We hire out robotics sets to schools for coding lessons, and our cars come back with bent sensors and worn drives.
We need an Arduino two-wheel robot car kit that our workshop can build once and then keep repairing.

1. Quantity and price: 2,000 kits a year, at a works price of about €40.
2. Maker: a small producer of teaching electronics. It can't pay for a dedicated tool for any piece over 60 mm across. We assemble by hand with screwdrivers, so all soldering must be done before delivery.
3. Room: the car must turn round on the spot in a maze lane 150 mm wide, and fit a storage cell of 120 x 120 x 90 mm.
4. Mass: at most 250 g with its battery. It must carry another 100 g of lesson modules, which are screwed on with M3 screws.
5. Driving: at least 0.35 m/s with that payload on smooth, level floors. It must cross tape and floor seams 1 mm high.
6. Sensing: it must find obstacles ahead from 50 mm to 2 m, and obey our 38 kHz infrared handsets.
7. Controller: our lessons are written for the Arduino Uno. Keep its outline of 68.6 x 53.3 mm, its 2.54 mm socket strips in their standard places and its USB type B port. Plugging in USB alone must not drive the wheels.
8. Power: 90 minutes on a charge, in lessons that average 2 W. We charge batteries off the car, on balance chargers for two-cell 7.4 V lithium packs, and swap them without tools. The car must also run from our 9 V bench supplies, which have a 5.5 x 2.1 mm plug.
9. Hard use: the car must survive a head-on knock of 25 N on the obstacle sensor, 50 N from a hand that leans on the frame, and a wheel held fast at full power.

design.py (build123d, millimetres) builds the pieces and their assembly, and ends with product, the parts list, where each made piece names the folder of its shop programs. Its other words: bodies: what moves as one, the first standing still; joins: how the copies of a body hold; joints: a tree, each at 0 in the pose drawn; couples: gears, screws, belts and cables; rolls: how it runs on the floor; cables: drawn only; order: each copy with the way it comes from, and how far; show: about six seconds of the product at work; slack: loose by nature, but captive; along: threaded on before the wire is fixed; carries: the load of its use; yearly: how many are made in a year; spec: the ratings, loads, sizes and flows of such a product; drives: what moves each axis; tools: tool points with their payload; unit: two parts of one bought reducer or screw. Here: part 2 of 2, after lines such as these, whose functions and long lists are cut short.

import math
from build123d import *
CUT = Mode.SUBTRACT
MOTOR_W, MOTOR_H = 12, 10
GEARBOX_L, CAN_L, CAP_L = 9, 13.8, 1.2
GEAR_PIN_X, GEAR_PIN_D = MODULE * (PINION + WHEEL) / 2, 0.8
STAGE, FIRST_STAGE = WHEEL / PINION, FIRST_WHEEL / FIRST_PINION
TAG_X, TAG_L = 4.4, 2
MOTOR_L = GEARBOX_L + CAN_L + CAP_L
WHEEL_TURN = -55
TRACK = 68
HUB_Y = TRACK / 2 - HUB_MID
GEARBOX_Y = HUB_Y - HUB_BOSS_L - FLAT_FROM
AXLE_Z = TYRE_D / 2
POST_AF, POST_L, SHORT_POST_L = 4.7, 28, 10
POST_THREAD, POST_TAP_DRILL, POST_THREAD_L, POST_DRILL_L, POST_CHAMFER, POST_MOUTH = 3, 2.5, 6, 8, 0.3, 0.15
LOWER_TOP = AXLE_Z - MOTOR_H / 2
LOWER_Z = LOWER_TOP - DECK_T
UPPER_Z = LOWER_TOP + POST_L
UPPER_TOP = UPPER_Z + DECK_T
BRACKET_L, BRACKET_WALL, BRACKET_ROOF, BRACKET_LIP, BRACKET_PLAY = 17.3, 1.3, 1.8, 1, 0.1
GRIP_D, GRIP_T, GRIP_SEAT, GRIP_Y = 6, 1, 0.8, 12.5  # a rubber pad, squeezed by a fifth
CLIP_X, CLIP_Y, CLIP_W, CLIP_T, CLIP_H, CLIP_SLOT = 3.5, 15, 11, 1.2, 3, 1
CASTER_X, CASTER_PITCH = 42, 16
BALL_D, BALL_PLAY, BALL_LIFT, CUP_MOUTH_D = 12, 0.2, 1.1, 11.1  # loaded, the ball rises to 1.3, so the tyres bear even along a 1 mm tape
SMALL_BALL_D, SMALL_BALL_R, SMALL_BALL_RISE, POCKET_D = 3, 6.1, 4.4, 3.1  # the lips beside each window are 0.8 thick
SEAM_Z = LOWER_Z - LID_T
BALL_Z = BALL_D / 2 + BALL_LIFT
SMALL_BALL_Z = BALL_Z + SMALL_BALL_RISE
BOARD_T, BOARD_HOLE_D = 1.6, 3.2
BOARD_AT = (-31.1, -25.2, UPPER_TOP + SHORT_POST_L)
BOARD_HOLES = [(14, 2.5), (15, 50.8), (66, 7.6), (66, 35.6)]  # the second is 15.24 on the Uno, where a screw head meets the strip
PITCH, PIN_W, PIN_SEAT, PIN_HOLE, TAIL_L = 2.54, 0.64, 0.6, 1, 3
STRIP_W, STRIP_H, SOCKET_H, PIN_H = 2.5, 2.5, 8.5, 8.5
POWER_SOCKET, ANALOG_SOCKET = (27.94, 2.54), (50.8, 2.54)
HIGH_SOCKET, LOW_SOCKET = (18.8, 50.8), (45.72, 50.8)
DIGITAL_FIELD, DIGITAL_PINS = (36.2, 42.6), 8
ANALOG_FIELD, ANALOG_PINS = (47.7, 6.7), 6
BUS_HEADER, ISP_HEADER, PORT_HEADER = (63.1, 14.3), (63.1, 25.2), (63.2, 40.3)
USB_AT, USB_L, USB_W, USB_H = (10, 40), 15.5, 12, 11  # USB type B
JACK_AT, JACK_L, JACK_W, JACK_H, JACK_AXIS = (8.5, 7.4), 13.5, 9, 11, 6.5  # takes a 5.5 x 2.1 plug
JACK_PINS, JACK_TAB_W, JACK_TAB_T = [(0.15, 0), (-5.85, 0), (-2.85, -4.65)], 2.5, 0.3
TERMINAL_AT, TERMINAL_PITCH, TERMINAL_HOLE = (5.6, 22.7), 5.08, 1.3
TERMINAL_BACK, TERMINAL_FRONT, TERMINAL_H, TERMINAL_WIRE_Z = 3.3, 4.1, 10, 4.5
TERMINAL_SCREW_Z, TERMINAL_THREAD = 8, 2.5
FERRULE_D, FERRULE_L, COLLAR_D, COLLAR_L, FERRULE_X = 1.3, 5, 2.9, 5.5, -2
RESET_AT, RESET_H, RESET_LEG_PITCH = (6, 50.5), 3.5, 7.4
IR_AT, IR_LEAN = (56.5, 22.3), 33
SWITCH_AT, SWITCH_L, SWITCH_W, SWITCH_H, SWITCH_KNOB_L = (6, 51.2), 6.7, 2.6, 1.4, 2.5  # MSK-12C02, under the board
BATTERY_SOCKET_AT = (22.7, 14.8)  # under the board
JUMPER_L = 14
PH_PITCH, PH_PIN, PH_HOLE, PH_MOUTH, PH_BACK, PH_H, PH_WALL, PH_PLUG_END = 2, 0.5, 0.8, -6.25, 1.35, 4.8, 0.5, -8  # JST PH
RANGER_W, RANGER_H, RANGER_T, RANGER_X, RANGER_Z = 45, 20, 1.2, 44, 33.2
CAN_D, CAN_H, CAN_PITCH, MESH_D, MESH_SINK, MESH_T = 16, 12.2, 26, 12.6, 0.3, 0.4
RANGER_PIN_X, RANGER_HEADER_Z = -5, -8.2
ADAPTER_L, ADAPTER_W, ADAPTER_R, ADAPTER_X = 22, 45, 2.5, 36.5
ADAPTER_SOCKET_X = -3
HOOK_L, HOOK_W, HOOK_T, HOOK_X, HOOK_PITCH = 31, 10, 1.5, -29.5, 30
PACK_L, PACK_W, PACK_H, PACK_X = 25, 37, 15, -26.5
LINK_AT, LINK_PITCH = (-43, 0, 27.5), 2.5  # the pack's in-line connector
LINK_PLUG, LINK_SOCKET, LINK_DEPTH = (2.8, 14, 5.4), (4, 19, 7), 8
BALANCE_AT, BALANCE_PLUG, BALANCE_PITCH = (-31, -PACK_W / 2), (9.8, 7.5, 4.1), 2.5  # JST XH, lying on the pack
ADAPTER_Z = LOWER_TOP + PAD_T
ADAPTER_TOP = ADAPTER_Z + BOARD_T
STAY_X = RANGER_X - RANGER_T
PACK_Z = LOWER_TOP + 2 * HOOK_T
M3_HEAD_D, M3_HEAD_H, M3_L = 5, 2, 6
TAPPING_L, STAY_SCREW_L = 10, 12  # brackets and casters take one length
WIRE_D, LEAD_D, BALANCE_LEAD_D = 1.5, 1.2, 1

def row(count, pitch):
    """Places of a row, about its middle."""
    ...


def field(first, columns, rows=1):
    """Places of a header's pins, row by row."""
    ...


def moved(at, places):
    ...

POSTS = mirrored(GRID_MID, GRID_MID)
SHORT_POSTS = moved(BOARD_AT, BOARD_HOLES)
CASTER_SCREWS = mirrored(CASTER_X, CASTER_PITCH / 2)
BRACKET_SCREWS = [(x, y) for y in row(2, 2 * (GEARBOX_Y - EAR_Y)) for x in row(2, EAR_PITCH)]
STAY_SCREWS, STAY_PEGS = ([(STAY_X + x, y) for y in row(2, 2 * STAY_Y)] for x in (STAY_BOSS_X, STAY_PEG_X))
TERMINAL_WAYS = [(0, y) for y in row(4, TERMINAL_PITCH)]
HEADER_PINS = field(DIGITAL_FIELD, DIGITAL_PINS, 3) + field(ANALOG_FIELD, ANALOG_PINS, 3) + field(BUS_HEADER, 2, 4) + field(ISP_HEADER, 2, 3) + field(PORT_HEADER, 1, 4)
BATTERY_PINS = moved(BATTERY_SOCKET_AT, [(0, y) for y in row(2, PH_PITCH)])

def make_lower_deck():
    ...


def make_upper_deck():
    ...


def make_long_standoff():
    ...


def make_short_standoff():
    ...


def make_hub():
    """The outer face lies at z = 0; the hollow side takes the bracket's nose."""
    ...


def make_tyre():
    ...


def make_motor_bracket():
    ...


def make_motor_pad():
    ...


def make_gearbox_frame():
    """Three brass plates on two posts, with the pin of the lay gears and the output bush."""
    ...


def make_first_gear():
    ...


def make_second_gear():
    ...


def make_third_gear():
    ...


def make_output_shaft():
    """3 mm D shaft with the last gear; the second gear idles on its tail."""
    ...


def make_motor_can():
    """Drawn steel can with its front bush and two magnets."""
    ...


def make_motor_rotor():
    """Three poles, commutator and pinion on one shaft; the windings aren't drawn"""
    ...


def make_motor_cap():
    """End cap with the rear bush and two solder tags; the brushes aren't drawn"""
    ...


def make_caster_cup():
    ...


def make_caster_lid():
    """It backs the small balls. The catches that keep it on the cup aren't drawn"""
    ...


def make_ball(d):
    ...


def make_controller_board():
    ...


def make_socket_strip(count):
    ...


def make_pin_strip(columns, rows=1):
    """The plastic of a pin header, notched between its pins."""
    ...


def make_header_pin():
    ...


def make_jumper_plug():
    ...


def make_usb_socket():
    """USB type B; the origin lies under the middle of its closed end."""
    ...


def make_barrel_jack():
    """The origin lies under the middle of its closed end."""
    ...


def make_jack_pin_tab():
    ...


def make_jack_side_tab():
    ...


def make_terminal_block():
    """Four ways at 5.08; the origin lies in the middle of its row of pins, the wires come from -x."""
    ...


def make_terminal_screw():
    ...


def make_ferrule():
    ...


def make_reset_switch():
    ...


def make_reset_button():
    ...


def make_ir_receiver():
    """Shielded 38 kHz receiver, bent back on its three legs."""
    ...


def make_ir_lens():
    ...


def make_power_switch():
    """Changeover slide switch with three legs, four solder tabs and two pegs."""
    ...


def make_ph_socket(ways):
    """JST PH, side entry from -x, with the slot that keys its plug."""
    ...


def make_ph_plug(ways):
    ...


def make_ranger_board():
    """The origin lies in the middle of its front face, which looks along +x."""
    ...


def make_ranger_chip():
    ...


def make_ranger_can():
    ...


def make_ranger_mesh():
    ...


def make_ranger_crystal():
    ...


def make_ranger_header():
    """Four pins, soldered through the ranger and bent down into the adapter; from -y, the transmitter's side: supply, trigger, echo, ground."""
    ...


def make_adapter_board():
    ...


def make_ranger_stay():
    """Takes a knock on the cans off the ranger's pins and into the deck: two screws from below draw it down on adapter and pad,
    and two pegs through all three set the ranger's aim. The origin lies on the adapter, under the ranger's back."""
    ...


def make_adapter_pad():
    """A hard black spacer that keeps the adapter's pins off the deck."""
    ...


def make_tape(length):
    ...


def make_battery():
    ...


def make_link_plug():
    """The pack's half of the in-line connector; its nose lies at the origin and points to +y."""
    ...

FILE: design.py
def make_link_socket():
    """The shroud that grips the pack's plug; its key and contacts are left out"""
    with BuildPart() as socket:
        with Locations((0, -LINK_DEPTH, 0)):
            Box(*LINK_SOCKET, align=(Align.CENTER, Align.MIN, Align.CENTER))
            with Locations(*[(0, LINK_SOCKET[1], z) for z in row(2, LINK_PITCH)]):
                Box(1.7, 6, 1.7, mode=CUT)
        Box(LINK_PLUG[0] - 0.02, LINK_DEPTH, LINK_PLUG[2] - 0.02, align=(Align.CENTER, Align.MAX, Align.CENTER), mode=CUT)
    return socket.part


def make_balance_plug():
    """Three ways for the charger; the origin lies under the middle of the end where the wires enter."""
    width, length, height = BALANCE_PLUG
    with BuildPart() as plug:
        Box(width, length, height, align=(Align.CENTER, Align.MIN, Align.MIN))
        with Locations(*[(x, 0, height) for x in row(2, 2 * BALANCE_PITCH)]):
            Box(0.8, length, 0.6, align=(Align.CENTER, Align.MIN, Align.MIN))  # its keys
        with Locations(*[(x, 0, height / 2) for x in row(3, BALANCE_PITCH)]):
            Box(1.7, 6, 1.7, mode=CUT)
    return plug.part


# ---------------------------------------------------------------- fasteners


def make_pan_screw(d, length, head_d, head_h, point=False):
    """Cross-recessed pan head; a tapping screw has a point."""
    tip = (0.1 * d, 0.8 * d) if point else (0.38 * d, 0.12 * d)
    with BuildPart() as screw:
        with BuildSketch(Plane.XZ):
            with BuildLine():
                Polyline((0.27 * head_d, head_h), (0, head_h), (0, -length), (tip[0], -length), (d / 2, tip[1] - length), (d / 2, 0), (head_d / 2, 0), (head_d / 2, 0.4 * head_h))
                ThreePointArc((head_d / 2, 0.4 * head_h), (0.42 * head_d, 0.78 * head_h), (0.27 * head_d, head_h))
            make_face()
        revolve(axis=Axis.Z)
        for plane in (Plane.XZ, Plane.YZ):
            with BuildSketch(plane):
                Polygon((-0.3 * head_d, head_h), (-0.08 * head_d, 0.25 * head_h), (0.08 * head_d, 0.25 * head_h), (0.3 * head_d, head_h), align=None)
            extrude(amount=0.07 * head_d, both=True, mode=CUT)
    return screw.part


# ---------------------------------------------------------------- places

SIDES = [Rot(0, 0, 0), Rot(0, 0, 180)]  # right and left; front and rear
MOTORS = [side * Pos(0, -GEARBOX_Y, AXLE_Z) * Rot(90, 0, 0) for side in SIDES]
CASTERS = [side * Pos(CASTER_X, 0, 0) for side in SIDES]
RANGER = Pos(RANGER_X, 0, RANGER_Z)
ADAPTER_SOCKET = Pos(ADAPTER_X + ADAPTER_SOCKET_X, 0, ADAPTER_TOP)
FLIP = Rot(180, 0, 0)
JUMPER_PINS = [field(DIGITAL_FIELD, DIGITAL_PINS, 3)[k * DIGITAL_PINS - 1] for k in (1, 2, 3)] + field(PORT_HEADER, 1, 4)[-1:]


def on_board(at, z=0):
    return Pos(BOARD_AT) * Pos(*at, BOARD_T + z)


def under_board(at):
    return Pos(BOARD_AT) * Pos(*at, 0) * FLIP


def next_row(at, k):
    return (at[0], at[1] + k * PITCH)


def turned(ratio, lay=False):
    """Where a member of the gear train stands, with the wheel at WHEEL_TURN."""
    return Pos(GEAR_PIN_X * lay, 0, 0) * Rot(0, 0, WHEEL_TURN * ratio)


THIRD_RATIO, SECOND_RATIO, FIRST_RATIO, ROTOR_RATIO = -STAGE, STAGE**2, -(STAGE**3), STAGE**3 * FIRST_STAGE

if __name__ == "__main__":
    long_standoff, short_standoff = make_long_standoff(), make_short_standoff()
    hub, tyre, bracket, motor_pad = make_hub(), make_tyre(), make_motor_bracket(), make_motor_pad()
    frame, motor_can, rotor, cap = make_gearbox_frame(), make_motor_can(), make_motor_rotor(), make_motor_cap()
    first_gear, second_gear, third_gear, shaft = make_first_gear(), make_second_gear(), make_third_gear(), make_output_shaft()
    cup, lid, ball, small_ball = make_caster_cup(), make_caster_lid(), make_ball(BALL_D), make_ball(SMALL_BALL_D)
    deck_screw = make_pan_screw(POST_THREAD, M3_L, M3_HEAD_D, M3_HEAD_H)
    tapping_screw, stay_screw = (make_pan_screw(2, length, 3.8, 1.66, point=True) for length in (TAPPING_L, STAY_SCREW_L))
    hook_tape, loop_tape = make_tape(HOOK_L), make_tape(PACK_L)
    header_pin, jumper, terminal_screw, ferrule = make_header_pin(), make_jumper_plug(), make_terminal_screw(), make_ferrule()
    digital_strip, analog_strip = make_pin_strip(DIGITAL_PINS), make_pin_strip(ANALOG_PINS)
    ranger_can, ranger_mesh, ranger_chip = make_ranger_can(), make_ranger_mesh(), make_ranger_chip()
    ferrule_places = [on_board(way, TERMINAL_WIRE_Z) * Pos(FERRULE_X, 0, 0) for way in moved(TERMINAL_AT, TERMINAL_WAYS)]
    can_places = [RANGER * Pos(0, y, 0) * Rot(0, 90, 0) for y in row(2, CAN_PITCH)]

    assembly = Compound(children=[
        Location((0, 0, LOWER_Z)) * make_lower_deck(),  # Lower deck-1
        Location((0, 0, UPPER_Z)) * make_upper_deck(),  # Upper deck-1
        *[Location((x, y, LOWER_TOP), (0, 0, 30)) * long_standoff for x, y in POSTS],  # Long standoff
        *[Location((x, y, UPPER_TOP)) * short_standoff for x, y in SHORT_POSTS],  # Short standoff
        *[Location((x, y, LOWER_Z)) * FLIP * deck_screw for x, y in POSTS],  # M3 screw
        *[Location((x, y, UPPER_TOP)) * deck_screw for x, y in POSTS],  # M3 screw
        *[Location((x, y, UPPER_Z)) * FLIP * deck_screw for x, y in SHORT_POSTS],  # M3 screw
        *[on_board(hole) * deck_screw for hole in BOARD_HOLES],  # M3 screw
        *[motor * frame for motor in MOTORS],  # Gearbox frame
        *[motor * motor_can for motor in MOTORS],  # Motor can
        *[motor * cap for motor in MOTORS],  # Motor cap
        *[motor * turned(ROTOR_RATIO) * rotor for motor in MOTORS],  # Motor rotor
        *[motor * turned(FIRST_RATIO, lay=True) * first_gear for motor in MOTORS],  # First gear
        *[motor * turned(SECOND_RATIO) * second_gear for motor in MOTORS],  # Second gear
        *[motor * turned(THIRD_RATIO, lay=True) * third_gear for motor in MOTORS],  # Third gear
        *[motor * turned(1) * shaft for motor in MOTORS],  # Output shaft
        *[motor * turned(1) * Pos(0, 0, HUB_Y - GEARBOX_Y) * hub for motor in MOTORS],  # Hub
        *[motor * Pos(0, 0, TRACK / 2 - GEARBOX_Y) * tyre for motor in MOTORS],  # Tyre
        *[side * Pos(0, -GEARBOX_Y, LOWER_TOP) * bracket for side in SIDES],  # Motor bracket
        *[side * Pos(0, GRIP_Y - GEARBOX_Y, LOWER_TOP + MOTOR_H + GRIP_SEAT) * motor_pad for side in SIDES],  # Motor pad
        *[Location((x, y, LOWER_Z)) * FLIP * tapping_screw for x, y in BRACKET_SCREWS],  # Bracket screw
        *[caster * Pos(0, 0, SEAM_Z) * cup for caster in CASTERS],  # Caster cup
        *[caster * Pos(0, 0, SEAM_Z) * lid for caster in CASTERS],  # Caster lid
        *[caster * Pos(0, 0, BALL_Z) * ball for caster in CASTERS],  # Caster ball
        *[caster * Rot(0, 0, 45 + 90 * k) * Pos(SMALL_BALL_R, 0, SMALL_BALL_Z) * small_ball for caster in CASTERS for k in range(4)],  # Small ball
        *[Location((x, y, LOWER_TOP)) * tapping_screw for x, y in CASTER_SCREWS],  # Caster screw
        Location(BOARD_AT) * make_controller_board(),  # Controller board-1
        on_board(POWER_SOCKET) * make_socket_strip(8),  # Power socket strip-1
        on_board(ANALOG_SOCKET) * make_socket_strip(6),  # Analog socket strip-1
        on_board(HIGH_SOCKET) * make_socket_strip(10),  # Long digital socket strip-1
        on_board(LOW_SOCKET) * make_socket_strip(8),  # Short digital socket strip-1
        on_board(DIGITAL_FIELD) * digital_strip,  # Digital ground header-1
        on_board(next_row(DIGITAL_FIELD, 1)) * digital_strip,  # Digital supply header-1
        on_board(next_row(DIGITAL_FIELD, 2)) * digital_strip,  # Digital signal header-1
        on_board(ANALOG_FIELD) * analog_strip,  # Analog signal header-1
        on_board(next_row(ANALOG_FIELD, 1)) * analog_strip,  # Analog supply header-1
        on_board(next_row(ANALOG_FIELD, 2)) * analog_strip,  # Analog ground header-1
        on_board(BUS_HEADER) * make_pin_strip(2, 4),  # Bus header-1
        on_board(ISP_HEADER) * make_pin_strip(2, 3),  # Programming header-1
        on_board(PORT_HEADER) * make_pin_strip(1, 4),  # Port header-1
        *[on_board(place) * header_pin for place in HEADER_PINS],  # Header pin
        *[on_board(place, STRIP_H) * Rot(0, 0, turn) * jumper for place, turn in zip(JUMPER_PINS, (0, 90, 0, 0))],  # Jumper plug
        on_board(USB_AT) * make_usb_socket(),  # USB socket-1
        on_board(JACK_AT) * make_barrel_jack(),  # Barrel jack-1
        on_board(JACK_AT) * make_jack_pin_tab(),  # Jack pin tab-1
        on_board(JACK_AT) * Pos(JACK_PINS[2]) * make_jack_side_tab(),  # Jack side tab-1
        on_board(TERMINAL_AT) * make_terminal_block(),  # Terminal block-1
        *[on_board(way, TERMINAL_SCREW_Z) * terminal_screw for way in moved(TERMINAL_AT, TERMINAL_WAYS)],  # Terminal screw
        ferrule_places[0] * ferrule,  # Black ferrule-1
        ferrule_places[1] * ferrule,  # Yellow ferrule-1
        ferrule_places[2] * ferrule,  # Red ferrule-1
        ferrule_places[3] * ferrule,  # White ferrule-1
        on_board(RESET_AT) * make_reset_switch(),  # Reset switch-1
        on_board(RESET_AT, RESET_H) * make_reset_button(),  # Reset button-1
        on_board(IR_AT) * make_ir_receiver(),  # IR receiver-1
        on_board(IR_AT) * make_ir_lens(),  # IR lens-1
        under_board(SWITCH_AT) * make_power_switch(),  # Power switch-1
        under_board(BATTERY_SOCKET_AT) * make_ph_socket(2),  # Battery socket-1
        under_board(BATTERY_SOCKET_AT) * make_ph_plug(2),  # Battery plug-1
        *[Location((HOOK_X, y, LOWER_TOP)) * hook_tape for y in row(2, HOOK_PITCH)],  # Hook tape
        *[Location((PACK_X, y, LOWER_TOP + HOOK_T)) * loop_tape for y in row(2, HOOK_PITCH)],  # Loop tape
        Location((PACK_X, 0, PACK_Z)) * make_battery(),  # Battery-1
        Location((*BALANCE_AT, PACK_Z + PACK_H)) * make_balance_plug(),  # Balance plug-1
        Location(LINK_AT) * make_link_plug(),  # Pack plug-1
        Location(LINK_AT) * make_link_socket(),  # Pack socket-1
        Location((ADAPTER_X, 0, LOWER_TOP)) * make_adapter_pad(),  # Adapter pad-1
        Location((ADAPTER_X, 0, ADAPTER_Z)) * make_adapter_board(),  # Adapter board-1
        ADAPTER_SOCKET * make_ph_socket(4),  # Sensor socket-1
        ADAPTER_SOCKET * make_ph_plug(4),  # Sensor plug-1
        Location((STAY_X, 0, ADAPTER_TOP)) * make_ranger_stay(),  # Ranger stay-1
        *[Location((x, y, LOWER_Z)) * FLIP * stay_screw for x, y in STAY_SCREWS],  # Stay screw
        RANGER * make_ranger_board(),  # Ranger board-1
        *[place * ranger_can for place in can_places],  # Ranger can
        *[place * Pos(0, 0, CAN_H - MESH_SINK) * Rot(0, 0, 45) * ranger_mesh for place in can_places],  # Ranger mesh
        *[RANGER * Pos(-RANGER_T, y, 1) * ranger_chip for y in row(3, CAN_PITCH / 2)],  # Ranger chip
        RANGER * Pos(0, 0, RANGER_H / 2 - 2.2) * make_ranger_crystal(),  # Ranger crystal-1
        RANGER * Pos(0, 0, RANGER_HEADER_Z) * make_ranger_header(),  # Ranger header-1
    ])


# ---------------------------------------------------------------- product


def copies(name, first, last):
    return [f"{name}-{k}" for k in range(first, last + 1)]


def thread(male, d, pitch, start, end):
    return {"male": male, "d": d, "pitch": pitch, "from": list(start), "to": list(end)}


def bought(name, finish, material, grams, **more):
    return {"bought": name, "finish": finish, "material": material, "grams": grams, **more}


def wire(d, finish, points, start, end):
    """A wire on the chassis through its points; start and end are the ways in which it leaves and arrives."""
    spots = [Vector(p) for p in points]
    ways = [Vector(start), *[(b - a).normalized() + (c - b).normalized() for a, b, c in zip(spots, spots[1:], spots[2:])], Vector(end)]
    return {"d": d, "finish": finish, "through": [["chassis", [round(v, 2) for v in p], [round(v, 3) for v in w.normalized()]] for p, w in zip(spots, ways)]}


def motor_lead(finish, end, side, way, via):
    """From a motor's front or rear tag through its bracket's clip, over the battery and up through the rear hole into a ferrule."""
    tag = (end * TAG_X, side * (GEARBOX_Y - MOTOR_L - TAG_L / 2), AXLE_Z + 0.75)
    clip = [(end * CLIP_X, side * (GEARBOX_Y - CLIP_Y + dy), LOWER_TOP + MOTOR_H + BRACKET_ROOF + LEAD_D) for dy in row(2, 2 * CLIP_T)]
    x, y, z = on_board(moved(TERMINAL_AT, TERMINAL_WAYS)[way], TERMINAL_WIRE_Z).position
    mouth, hole_y = x + FERRULE_X - COLLAR_L, row(4, 3)[way]
    rise = [tag, (tag[0], tag[1], 24.5), (end * 4.2, side * 5.7, 28), (end * 3.8, side * 9.5, 29.5)]
    points = [*rise, *clip, *[(a, side * b, c) for a, b, c in via], (-36.3, hole_y, 43), (-36.3, hole_y, 46.5), (mouth - 4.4, y, z - 4.2), (mouth - 0.4, y, z - 0.1), (mouth + COLLAR_L - 1, y, z)]
    return wire(LEAD_D, finish, points, (0, 0, 1), (1, 0, 0))


def pack_lead(finish, k):
    """From the pack's protection board round to its plug."""
    x, y, z = LINK_AT[0], LINK_AT[1] - LINK_PLUG[1], LINK_AT[2] + row(2, LINK_PITCH)[k]
    points = [(x + 9, -PACK_W / 2, z), (x + 7.7, -PACK_W / 2 - 3.2, z), (x + 4.5, -PACK_W / 2 - 4.5, z), (x + 1.3, -PACK_W / 2 - 3.2, z), (x, -PACK_W / 2, z), (x, y, z), (x, y + 2, z)]
    return wire(LEAD_D, finish, points, (0, -1, 0), (0, 1, 0))


def balance_lead(finish, k):
    """From the pack's minus, middle tap or plus up to the balance plug."""
    x, y, z = BALANCE_AT[0] + row(3, BALANCE_PITCH)[k], BALANCE_AT[1], PACK_Z + PACK_H + BALANCE_PLUG[2] / 2
    points = [(x + 2, y, z - 9), (x + 1.7, y - 3.2, z - 7.7), (x + 1, y - 4.5, z - 4.5), (x + 0.3, y - 3.2, z - 1.3), (x, y, z), (x, y + 2, z)]
    return wire(BALANCE_LEAD_D, finish, points, (0, -1, 0), (0, 1, 0))


def supply_lead(finish, k):
    """From the in-line socket up through the rear hole to the plug under the controller."""
    start = Vector(LINK_AT) + Vector(0, LINK_SOCKET[1] - LINK_DEPTH, row(2, LINK_PITCH)[k])
    x, y, z = BOARD_AT[0] + BATTERY_SOCKET_AT[0] + PH_PLUG_END, BOARD_AT[1] + BATTERY_PINS[k][1], BOARD_AT[2] - PH_H / 2
    lane, bow = -31 - 1.6 * k, 23 - 1.8 * k
    points = [start - Vector(0, 2, 0), start + Vector(0, 3, 0), (-38 - 0.5 * k, bow, 32.5 + 0.7 * k), (lane - 0.5, 15, 41), (lane, 8, 42), (lane, 0, 45.5), (lane + 2, y + 5, 52), (x - 6, y, z), (x + 1, y, z)]
    return wire(LEAD_D, finish, points, (0, 1, 0), (1, 0, 0))


def sensor_wire(finish, jumper, way, arch, slack):
    """From a jumper plug over the controller's edge, down the front hole and round a slack loop to the adapter's plug."""
    top = on_board(JUMPER_PINS[jumper], STRIP_H + JUMPER_L).position
    end = (ADAPTER_SOCKET * Pos(PH_PLUG_END, row(4, PH_PITCH)[way], PH_H / 2)).position
    return wire(WIRE_D, finish, [top - Vector(0, 0, 1.5), *arch, *slack, end, end + Vector(1, 0, 0)], (0, 0, 1), (1, 0, 0))


GEARMOTOR = "N20 DC gear motor 6 V 240 rpm with 50:1 spur gearbox"
CASTER_UNIT = "mini ball caster, 12 mm steel ball in a white housing"
STANDOFF = "M3x{} brass hexagon standoff, female at both ends"
RANGER_UNIT = "HC-SR04 ultrasonic ranger module 5 V 20 mA"
HEADER, SOCKET = "pin header 2.54 mm 3 A", "socket strip 2.54 mm 3 A, {} ways"
JACK, TERMINAL = "DC-005 barrel jack 5.5 x 2.1, 12 V 2 A", "KF301 screw terminal 5.08 mm, 4 ways, 10 A"
RESET, IR = "tactile switch 12 V 50 mA", "VS1838B infrared receiver 38 kHz 5 V"
TAPE, FERRULE = "self-adhesive hook-and-loop tape, 10 mm", "insulated wire ferrule 0.5 mm2"
RED, YELLOW, BLUE, WHITE, BLACK = "#d8201a plastic", "#f7dc3c plastic", "#3c8ce0 plastic", "white plastic", "black plastic"
DECK_RED, ADAPTER_BLUE = "#cf120a plastic", "#143c6e plastic"
NAMES = ("right", "left")
REAR_LEAD, FRONT_LEAD = [(-4.8, 19, 30.1), (-9, 21, 33.3), (-17, 16, 38), (-29, 5, 38)], [(2.5, 19, 30.3), (-1.5, 21, 32.8), (-7.5, 16.5, 37), (-16, 6, 38.8), (-29, 1.7, 38)]
TRAIN = [("third gear", "Third gear", -STAGE, True), ("second gear", "Second gear", -STAGE, False), ("first gear", "First gear", -STAGE, True), ("rotor", "Motor rotor", -FIRST_STAGE, False)]

HEADERS = [
    ("Digital ground header-1", 8), ("Digital supply header-1", 8), ("Digital signal header-1", 8), ("Analog signal header-1", 6), ("Analog supply header-1", 6),
    ("Analog ground header-1", 6), ("Bus header-1", 8), ("Programming header-1", 6), ("Port header-1", 4),
]
HEADER_UNITS = [[name, *copies("Header pin", sum(n for _, n in HEADERS[:k]) + 1, sum(n for _, n in HEADERS[: k + 1]))] for k, (name, _) in enumerate(HEADERS)]
BOARD_UNITS = [
    ["Power socket strip-1"], ["Analog socket strip-1"], ["Long digital socket strip-1"], ["Short digital socket strip-1"], ["USB socket-1"],
    ["Barrel jack-1", "Jack pin tab-1", "Jack side tab-1"], ["Terminal block-1", *copies("Terminal screw", 1, 4)],
    ["Reset switch-1", "Reset button-1"], ["IR receiver-1", "IR lens-1"],
]
RANGER_PARTS = ["Ranger board-1", "Ranger header-1", "Ranger crystal-1", *copies("Ranger can", 1, 2), *copies("Ranger mesh", 1, 2), *copies("Ranger chip", 1, 3)]
FERRULES = ["Black ferrule-1", "Yellow ferrule-1", "Red ferrule-1", "White ferrule-1"]


def motor_parts(k):
    return [f"{name}-{k}" for name in ("Gearbox frame", "Motor can", "Motor cap", "Motor rotor", "First gear", "Second gear", "Third gear", "Output shaft")]


def caster_parts(k):
    return [f"Caster cup-{k}", f"Caster lid-{k}", f"Caster ball-{k}", *copies("Small ball", 4 * k - 3, 4 * k)]


def put(names, way, travel):
    return {"put": names, "from": list(way), "travel": travel}


ABOVE, BELOW, BEHIND = (0, 0, 1), (0, 0, -1), (-1, 0, 0)

product = {
    "name": "Arduino two-wheel robot car",
    "yearly": 2000,
    "pieces": {
        "Lower deck": {"folder": "lower_deck", "material": "PC", "finish": DECK_RED},
        "Upper deck": {"folder": "upper_deck", "material": "PC", "finish": DECK_RED},
        "Hub": {"folder": "hub", "material": "ABS", "finish": WHITE},
        "Tyre": {"folder": "tyre", "material": "rubber NR", "finish": "black rubber"},
        "Motor bracket": {"folder": "motor_bracket", "material": "ABS", "finish": WHITE},
        "Controller board": {"folder": "controller_board", "material": "FR4", "finish": "#d2960f plastic"},
        "Adapter board": {"folder": "adapter_board", "material": "FR4", "finish": ADAPTER_BLUE},
        "Adapter pad": {"folder": "adapter_pad", "material": "acrylic", "finish": BLACK},
        "Ranger stay": {"folder": "ranger_stay", "material": "ABS", "finish": ADAPTER_BLUE},
        "Long standoff": bought(STANDOFF.format(POST_L), "brass", "brass", 3.7, threads=[
            thread(False, POST_THREAD, 0.5, (0, 0, 0), (0, 0, POST_THREAD_L)), thread(False, POST_THREAD, 0.5, (0, 0, POST_L), (0, 0, POST_L - POST_THREAD_L))]),
        "Short standoff": bought(STANDOFF.format(SHORT_POST_L), "brass", "brass", 1.1, threads=[thread(False, POST_THREAD, 0.5, (0, 0, 0), (0, 0, SHORT_POST_L))]),
        "M3 screw": bought("M3x6 cross-recessed pan head screw, small head, with nylon locking patch", "nickel", "steel", 0.5, threads=[thread(True, POST_THREAD, 0.5, (0, 0, 0), (0, 0, -M3_L))]),
        "Bracket screw": {"bought": f"TAPPING 2x{TAPPING_L}"},
        "Caster screw": {"bought": f"TAPPING 2x{TAPPING_L}"},
        "Stay screw": {"bought": f"TAPPING 2x{STAY_SCREW_L}"},
        "Motor pad": {"bought": f"FOOT {GRIP_D}x{GRIP_T}"},
        "Caster cup": bought(CASTER_UNIT, WHITE, "acetal (POM)", 1.3),
        "Caster lid": bought(CASTER_UNIT, WHITE, "acetal (POM)", 0.4),
        "Caster ball": bought(CASTER_UNIT, "chrome", "steel", 7.1),
        "Small ball": bought(CASTER_UNIT, "chrome", "steel", 0.11),
        "Gearbox frame": bought(GEARMOTOR, "brass", "brass", 2.5),
        "Motor can": bought(GEARMOTOR, "zinc steel", "steel", 3.8),
        "Motor cap": bought(GEARMOTOR, BLACK, "PA6", 0.2),
        "Motor rotor": bought(GEARMOTOR, "copper", "steel", 2.2),
        "First gear": bought(GEARMOTOR, "brass", "brass", 0.2),
        "Second gear": bought(GEARMOTOR, "steel", "steel", 0.2),
        "Third gear": bought(GEARMOTOR, "steel", "steel", 0.2),
        "Output shaft": bought(GEARMOTOR, "steel", "steel", 0.8),
        "Power socket strip": bought(SOCKET.format(8), RED, "PBT-GF30", 0.7),
        "Analog socket strip": bought(SOCKET.format(6), BLUE, "PBT-GF30", 0.5),
        "Long digital socket strip": bought(SOCKET.format(10), YELLOW, "PBT-GF30", 0.9),
        "Short digital socket strip": bought(SOCKET.format(8), YELLOW, "PBT-GF30", 0.7),
        "Digital ground header": bought(HEADER, BLUE, "PBT-GF30", 0.2),
        "Digital supply header": bought(HEADER, RED, "PBT-GF30", 0.2),
        "Digital signal header": bought(HEADER, YELLOW, "PBT-GF30", 0.2),
        "Analog ground header": bought(HEADER, BLUE, "PBT-GF30", 0.15),
        "Analog supply header": bought(HEADER, RED, "PBT-GF30", 0.15),
        "Analog signal header": bought(HEADER, YELLOW, "PBT-GF30", 0.15),
        "Bus header": bought(HEADER, YELLOW, "PBT-GF30", 0.2),
        "Programming header": bought(HEADER, "#2456a8 plastic", "PBT-GF30", 0.15),
        "Port header": bought(HEADER, WHITE, "PBT-GF30", 0.1),
        "Header pin": bought(HEADER, "nickel", "brass", 0.04),
        "Jumper plug": bought("jumper wire plug 2.54 mm, 1 way", BLACK, "PA6", 0.15),
        "USB socket": bought("USB type B socket 5 V", "nickel", "brass", 3.5),
        "Barrel jack": bought(JACK, BLACK, "PBT-GF30", 1.3),
        "Jack pin tab": bought(JACK, "nickel", "brass", 0.06),
        "Jack side tab": bought(JACK, "nickel", "brass", 0.04),
        "Terminal block": bought(TERMINAL, BLUE, "PA6", 2.6, threads=[
            thread(False, TERMINAL_THREAD, 0.45, (x, y, TERMINAL_SCREW_Z - 0.5), (x, y, TERMINAL_WIRE_Z + 1.35)) for x, y in TERMINAL_WAYS]),
        "Terminal screw": bought(TERMINAL, "nickel", "steel", 0.2, threads=[
            thread(True, TERMINAL_THREAD, 0.45, (0, 0, 0), (0, 0, TERMINAL_WIRE_Z + FERRULE_D / 2 - TERMINAL_SCREW_Z))]),
        "Black ferrule": bought(FERRULE + ", black", BLACK, "copper", 0.06),
        "Yellow ferrule": bought(FERRULE + ", yellow", YELLOW, "copper", 0.06),
        "Red ferrule": bought(FERRULE + ", red", RED, "copper", 0.06),
        "White ferrule": bought(FERRULE + ", white", WHITE, "copper", 0.06),
        "Reset switch": bought(RESET, BLACK, "PA6", 0.2),
        "Reset button": bought(RESET, RED, "PA6", 0.02),
        "IR receiver": bought(IR, "nickel", "steel", 0.4),
        "IR lens": bought(IR, BLACK, "PC", 0.02),
        "Power switch": bought("MSK-12C02 slide switch 12 V 50 mA", "nickel", "steel", 0.1),
        "Battery socket": bought("JST PH socket, 2 ways, 2 A", WHITE, "PA6", 0.15),
        "Battery plug": bought("JST PH plug, 2 ways, 2 A", WHITE, "PA6", 0.15),
        "Sensor socket": bought("JST PH socket, 4 ways, 2 A", WHITE, "PA6", 0.3),
        "Sensor plug": bought("JST PH plug, 4 ways, 2 A", WHITE, "PA6", 0.3),
        "Hook tape": bought(TAPE, "black fabric", "fabric", 0.2),
        "Loop tape": bought(TAPE, "black fabric", "fabric", 0.15),
        "Pack plug": bought("JST RCY in-line plug, 2 ways, 3 A", RED, "PA6", 0.25),
        "Pack socket": bought("JST RCY in-line socket, 2 ways, 3 A", RED, "PA6", 0.45),
        "Balance plug": bought("JST XH balance plug, 3 ways, 3 A", WHITE, "PA6", 0.3),
        "Battery": bought("lithium polymer battery 2S 7.4 V 600 mAh with balance lead, and a protection board that reads its own thermistor", BLACK, "aluminium", 29),
        "Ranger board": bought(RANGER_UNIT, "#1c4c8c plastic", "FR4", 2.4),

        "Ranger can": bought(RANGER_UNIT, "aluminium", "aluminium", 2.2),
        "Ranger mesh": bought(RANGER_UNIT, BLACK, "PA6", 0.05),
        "Ranger chip": bought(RANGER_UNIT, BLACK, "bakelite", 0.15),
        "Ranger crystal": bought(RANGER_UNIT, "nickel", "steel", 0.5),
        "Ranger header": bought(RANGER_UNIT, BLACK, "brass", 0.3),
    },
    "bodies": {
        "chassis": ["Lower deck-1"],
        **{f"{side} wheel": [f"Output shaft-{k}", f"Hub-{k}", f"Tyre-{k}"] for k, side in enumerate(NAMES, 1)},
        **{f"{side} {member}": [f"{piece}-{k}"] for k, side in enumerate(NAMES, 1) for member, piece, _, _ in TRAIN},
        "front ball": ["Caster ball-1"],
        "rear ball": ["Caster ball-2"],
    },
    "joins": [
        *[[f"Hub-{k}", f"Output shaft-{k}", "press"] for k in (1, 2)],
        *[[f"Tyre-{k}", f"Hub-{k}", "press"] for k in (1, 2)],  # stretched over the rim by hand
        *[[f"Motor pad-{k}", f"Motor bracket-{k}", "glue"] for k in (1, 2)],
        *[[unit[0], "Controller board-1", "solder"] for unit in BOARD_UNITS + [["Power switch-1"], ["Battery socket-1"]]],
        *[[pin, "Controller board-1", "solder"] for pin in copies("Header pin", 1, len(HEADER_PINS))],
        *[[pin, strip, "press"] for strip, *pins in HEADER_UNITS for pin in pins],
        # The plugs hold by their contact springs and pull off by hand
        *[[f"Jumper plug-{k}", f"Header pin-{HEADER_PINS.index(place) + 1}", "press"] for k, place in enumerate(JUMPER_PINS, 1)],
        ["Battery plug-1", "Battery socket-1", "press"],
        ["Pack plug-1", "Pack socket-1", "press"],
        ["Sensor plug-1", "Sensor socket-1", "press"],
        ["Balance plug-1", "Battery-1", "rests"],  # its three short wires keep it there
        ["Sensor socket-1", "Adapter board-1", "solder"],
        ["Ranger header-1", "Adapter board-1", "solder"],
        # Adhesive backs; the pack comes off between hooks and loops
        *[[f"Hook tape-{k}", "Lower deck-1", "glue"] for k in (1, 2)],
        *[["Battery-1", f"Loop tape-{k}", "glue"] for k in (1, 2)],
    ],
    "joints": [
        *[{"name": f"{side} wheel", "type": "hinge", "on": "chassis", "moves": f"{side} wheel", "at": [0, way * TRACK / 2, AXLE_Z], "axis": [0, 1, 0]} for side, way in zip(NAMES, (-1, 1))],
        *[
            {"name": f"{side} {member}", "type": "hinge", "on": "chassis", "moves": f"{side} {member}", "at": list((motor * Pos(GEAR_PIN_X * lay, 0, -GEARBOX_L / 2)).position), "axis": [0, 1, 0]}
            for side, motor in zip(NAMES, MOTORS) for member, _, _, lay in TRAIN
        ],
        *[{"name": name, "type": "ball", "on": "chassis", "moves": name, "at": [x, 0, BALL_Z], "axis": [0, 0, 1], "slack": True} for name, x in (("front ball", CASTER_X), ("rear ball", -CASTER_X))],
    ],
    "couples": [
        {"follows": f"{side} {member}", "drive": f"{side} {before}", "ratio": ratio, "between": [f"{piece}-{k}", f"{mate}-{k}"], "unit": True}
        for k, side in enumerate(NAMES, 1)
        for (member, piece, ratio, _), (before, mate, *_) in zip(TRAIN, [("wheel", "Output shaft"), *TRAIN])
    ],
    # At 6 V. Rated is a quarter of stall; with the payload, a wheel needs 0.007 N m for 1 m/s2.
    # It is made for smooth, flat floors only: its two rigid casters lift the tyres at a change of slope over 3.5 degrees or a step over 2.6 mm.
    "drives": [{"joint": f"{side} wheel", "by": [f"Motor can-{k}", f"Motor rotor-{k}"], "rated": 0.012, "peak": 0.049, "speed": 1440, "brake": False} for k, side in enumerate(NAMES, 1)],
    "rolls": {"along": [1, 0, 0], "wheels": [["right wheel", "Tyre-1"], ["left wheel", "Tyre-2"]]},
    "tools": [{"on": "Upper deck-1", "at": [0, 0, UPPER_TOP], "payload_kg": 0.1}],
    "carries": [{"on": ["Upper deck-1"], "newtons": 1}],
    # Rails:
    #   VIN  7.4 V, 1 A peak: the pack (in-line plug, supply leads, JST PH) or 7.5 to 12 V at the barrel jack, through a diode each, a 4 A transistor and a 1.5 A resettable fuse.
    #        The slide switch is the stop: it turns the transistor off and holds the motor driver in standby.
    #        The pack is unplugged and charged off the robot, on a 2S balance charger, by its in-line plug and its balance plug.
    #   VM   6.5 V, 0.7 A peak: an AP63200 step-down converter (2 A) from VIN. Behind driver and fuse a motor gets 6.4 V unloaded and 5.8 V stalled, at full PWM from either source.
    #   +5V  0.15 A: LM1117-5.0 from VIN, behind a diode that keeps USB off the motors, or USB through a 0.5 A resettable fuse and a diode;
    #        feeds the ATmega328P, the CH340G, the driver's logic, the ranger and the IR receiver. A USBLC6-2 under the USB socket clamps its data lines and supply.
    #   +3V3 0.05 A: AMS1117-3.3 from +5V, for the socket strip.
    # Right motor: TB6612 channel B (1.2 A; stall 0.35 A), D3 direction and D6 PWM, terminal ways 1 and 2, by the black leads.
    # Left motor: TB6612 channel A, D4 direction and D5 PWM, terminal ways 3 and 4, by the red leads.
    # Each has a resettable fuse that holds 0.125 A, its rated current, and trips at 0.29 A, so a jammed wheel is cut off.
    # Ranger: black ground, red +5V, white echo on D2, green trigger on D8. IR receiver: on the board, D7. There are no brakes, encoders or fans.
    "cables": [
        motor_lead("black plastic", -1, -1, 0, REAR_LEAD),
        motor_lead("black plastic", 1, -1, 1, FRONT_LEAD),
        motor_lead("red plastic", 1, 1, 2, FRONT_LEAD),
        motor_lead("red plastic", -1, 1, 3, REAR_LEAD),
        pack_lead("red plastic", 0),
        pack_lead("black plastic", 1),
        *[balance_lead(finish, k) for k, finish in enumerate(("black plastic", "white plastic", "red plastic"))],
        supply_lead("red plastic", 0),
        supply_lead("black plastic", 1),
        sensor_wire("black plastic", 0, 0, [(28.1, 16.4, 78.6), (34.2, 14.4, 76.3), (38.6, 11.6, 70.7), (41.8, 8.8, 66.1), (42.6, 6, 60.5), (40.8, 3, 54.5), (37.3, -0.8, 47.5)],
                    [(36, -3.8, 40.5), (35, -11, 33.5), (32, -18, 29.8), (26, -21.5, 29.3), (19, -16.5, 27), (18.7, -7.5, 24.5)]),
        sensor_wire("red plastic", 1, 1, [(27.5, 18.7, 78.9), (35.5, 15.4, 76.3), (40.6, 10.8, 71.5), (42.6, 4.8, 64.2), (41.1, 1.3, 58.5), (38.3, -2.8, 52.1), (35, -5.6, 46.5)],
                    [(32.5, -8.2, 40.5), (28, -14, 35.5), (20, -15.5, 31.5), (15.5, -10, 28), (18, -3.2, 24.7)]),
        sensor_wire("white plastic", 2, 2, [(27.5, 21.7, 78.1), (36, 18, 73.7), (39.8, 11.2, 66.5), (39.8, 7, 60.5), (38.5, 4.8, 54.5), (38.2, 2.5, 47.5)],
                    [(38.5, -0.5, 40.5), (37.6, -8, 34.3), (36.5, -14.3, 29.5), (32.8, -19.5, 27), (26, -22.3, 26.8), (16.5, -18, 25), (14, -9, 23.5), (17.5, -0.8, 23.1)]),
        sensor_wire("#10a078 plastic", 3, 3, [(37.1, 21, 78.5), (42.7, 16.3, 73.7), (44.6, 10, 64.1), (43.5, 3.8, 57.9), (40, -2.3, 51.5), (37.4, -5.6, 46.5)],
                    [(35.2, -8.6, 40.8), (29, -16, 37.5), (19, -17, 34), (13, -9, 30), (15.8, 0.3, 25.5)]),
    ],
    "order": [
        {"put": ["Lower deck-1"]},
        *[step for k in (1, 2) for step in (put(caster_parts(k), BELOW, 10), put(copies("Caster screw", 2 * k - 1, 2 * k), ABOVE, 12))],
        # The motor is pressed into its bracket as this lies on its back; the bracket's pegs then find the deck
        *[
            step
            for k, side in enumerate(NAMES, 1)
            for step in (
                {"group": f"{side} drive", "steps": [{"put": [f"Motor bracket-{k}"]}, put([f"Motor pad-{k}"], BELOW, 14), put(motor_parts(k), BELOW, 15)]},
                put([f"@{side} drive"], ABOVE, 15),
                put(copies("Bracket screw", 2 * k - 1, 2 * k), BELOW, 12),
            )
        ],
        *[
            step
            for k, (side, way) in enumerate(zip(NAMES, (-1, 1)), 1)
            for step in (
                {"group": f"{side} hub and tyre", "steps": [{"put": [f"Hub-{k}"]}, put([f"Tyre-{k}"], (0, way, 0), 20)]},
                put([f"@{side} hub and tyre"], (0, way, 0), 25),
            )
        ],
        *[step for k in range(1, 5) for step in (put([f"Long standoff-{k}"], ABOVE, 10), put([f"M3 screw-{k}"], BELOW, 10))],
        {"group": "sensor", "steps": [
            {"put": ["Adapter board-1"]}, put(["Sensor socket-1"], ABOVE, 8), put(["Ranger stay-1"], ABOVE, 12), put(RANGER_PARTS, ABOVE, 20), put(["Sensor plug-1"], BEHIND, 10)]},
        put(["Adapter pad-1"], ABOVE, 30),
        put(["@sensor"], ABOVE, 30),
        put(copies("Stay screw", 1, 2), BELOW, 15),
        *[put([f"Hook tape-{k}", f"Loop tape-{k}"], ABOVE, 30) for k in (1, 2)],
        {"group": "top", "steps": [
            {"put": ["Upper deck-1"]}, *[step for k in range(1, 5) for step in (put([f"Short standoff-{k}"], ABOVE, 10), put([f"M3 screw-{k + 8}"], BELOW, 10))]]},
        put(["@top"], ABOVE, 10),
        put(copies("M3 screw", 5, 8), ABOVE, 10),
        {"group": "controller", "steps": [
            {"put": ["Controller board-1"]}, put(["Power switch-1", "Battery socket-1"], BELOW, 8),
            *[put(unit, ABOVE, 15) for unit in HEADER_UNITS + BOARD_UNITS], put(["Battery plug-1"], BEHIND, 7)]},
        put(["@controller"], ABOVE, 10),
        put(copies("M3 screw", 13, 16), ABOVE, 12),
        put(FERRULES, BEHIND, 10),  # the terminal's screws are backed off for this, and drawn tight again
        *[put([name], ABOVE, 10) for name in copies("Jumper plug", 1, 4)],
        {"put": ["Battery-1"], "path": [[0, 0, 2], [-45, 0, 0]]},
        put(["Balance plug-1"], BEHIND, 25),
        put(["Pack socket-1"], BEHIND, 15),
        put(["Pack plug-1"], (0, -1, 0), 10),
    ],
    "show": [
        {"move": {"roll": 200}, "seconds": 2},
        {"move": {"roll": 200}, "seconds": 0.5},
        {"move": {"roll": 60}, "seconds": 1.5},
        {"move": {"roll": 320}, "seconds": 2},
    ],
    "spec": {
        "grams": 220, "size": [106, 100, None], "volts": 7.4, "watts": 2, "run_hours": 1.5,
        "loads": [
            {"on": "Ranger can-1", "newtons": 25, "way": [-1, 0, 0]},  # it meets a wall at full speed
            {"on": "Upper deck-1", "newtons": 50, "way": [0, 0, -1]},  # a hand leans on it
        ],
    },
}
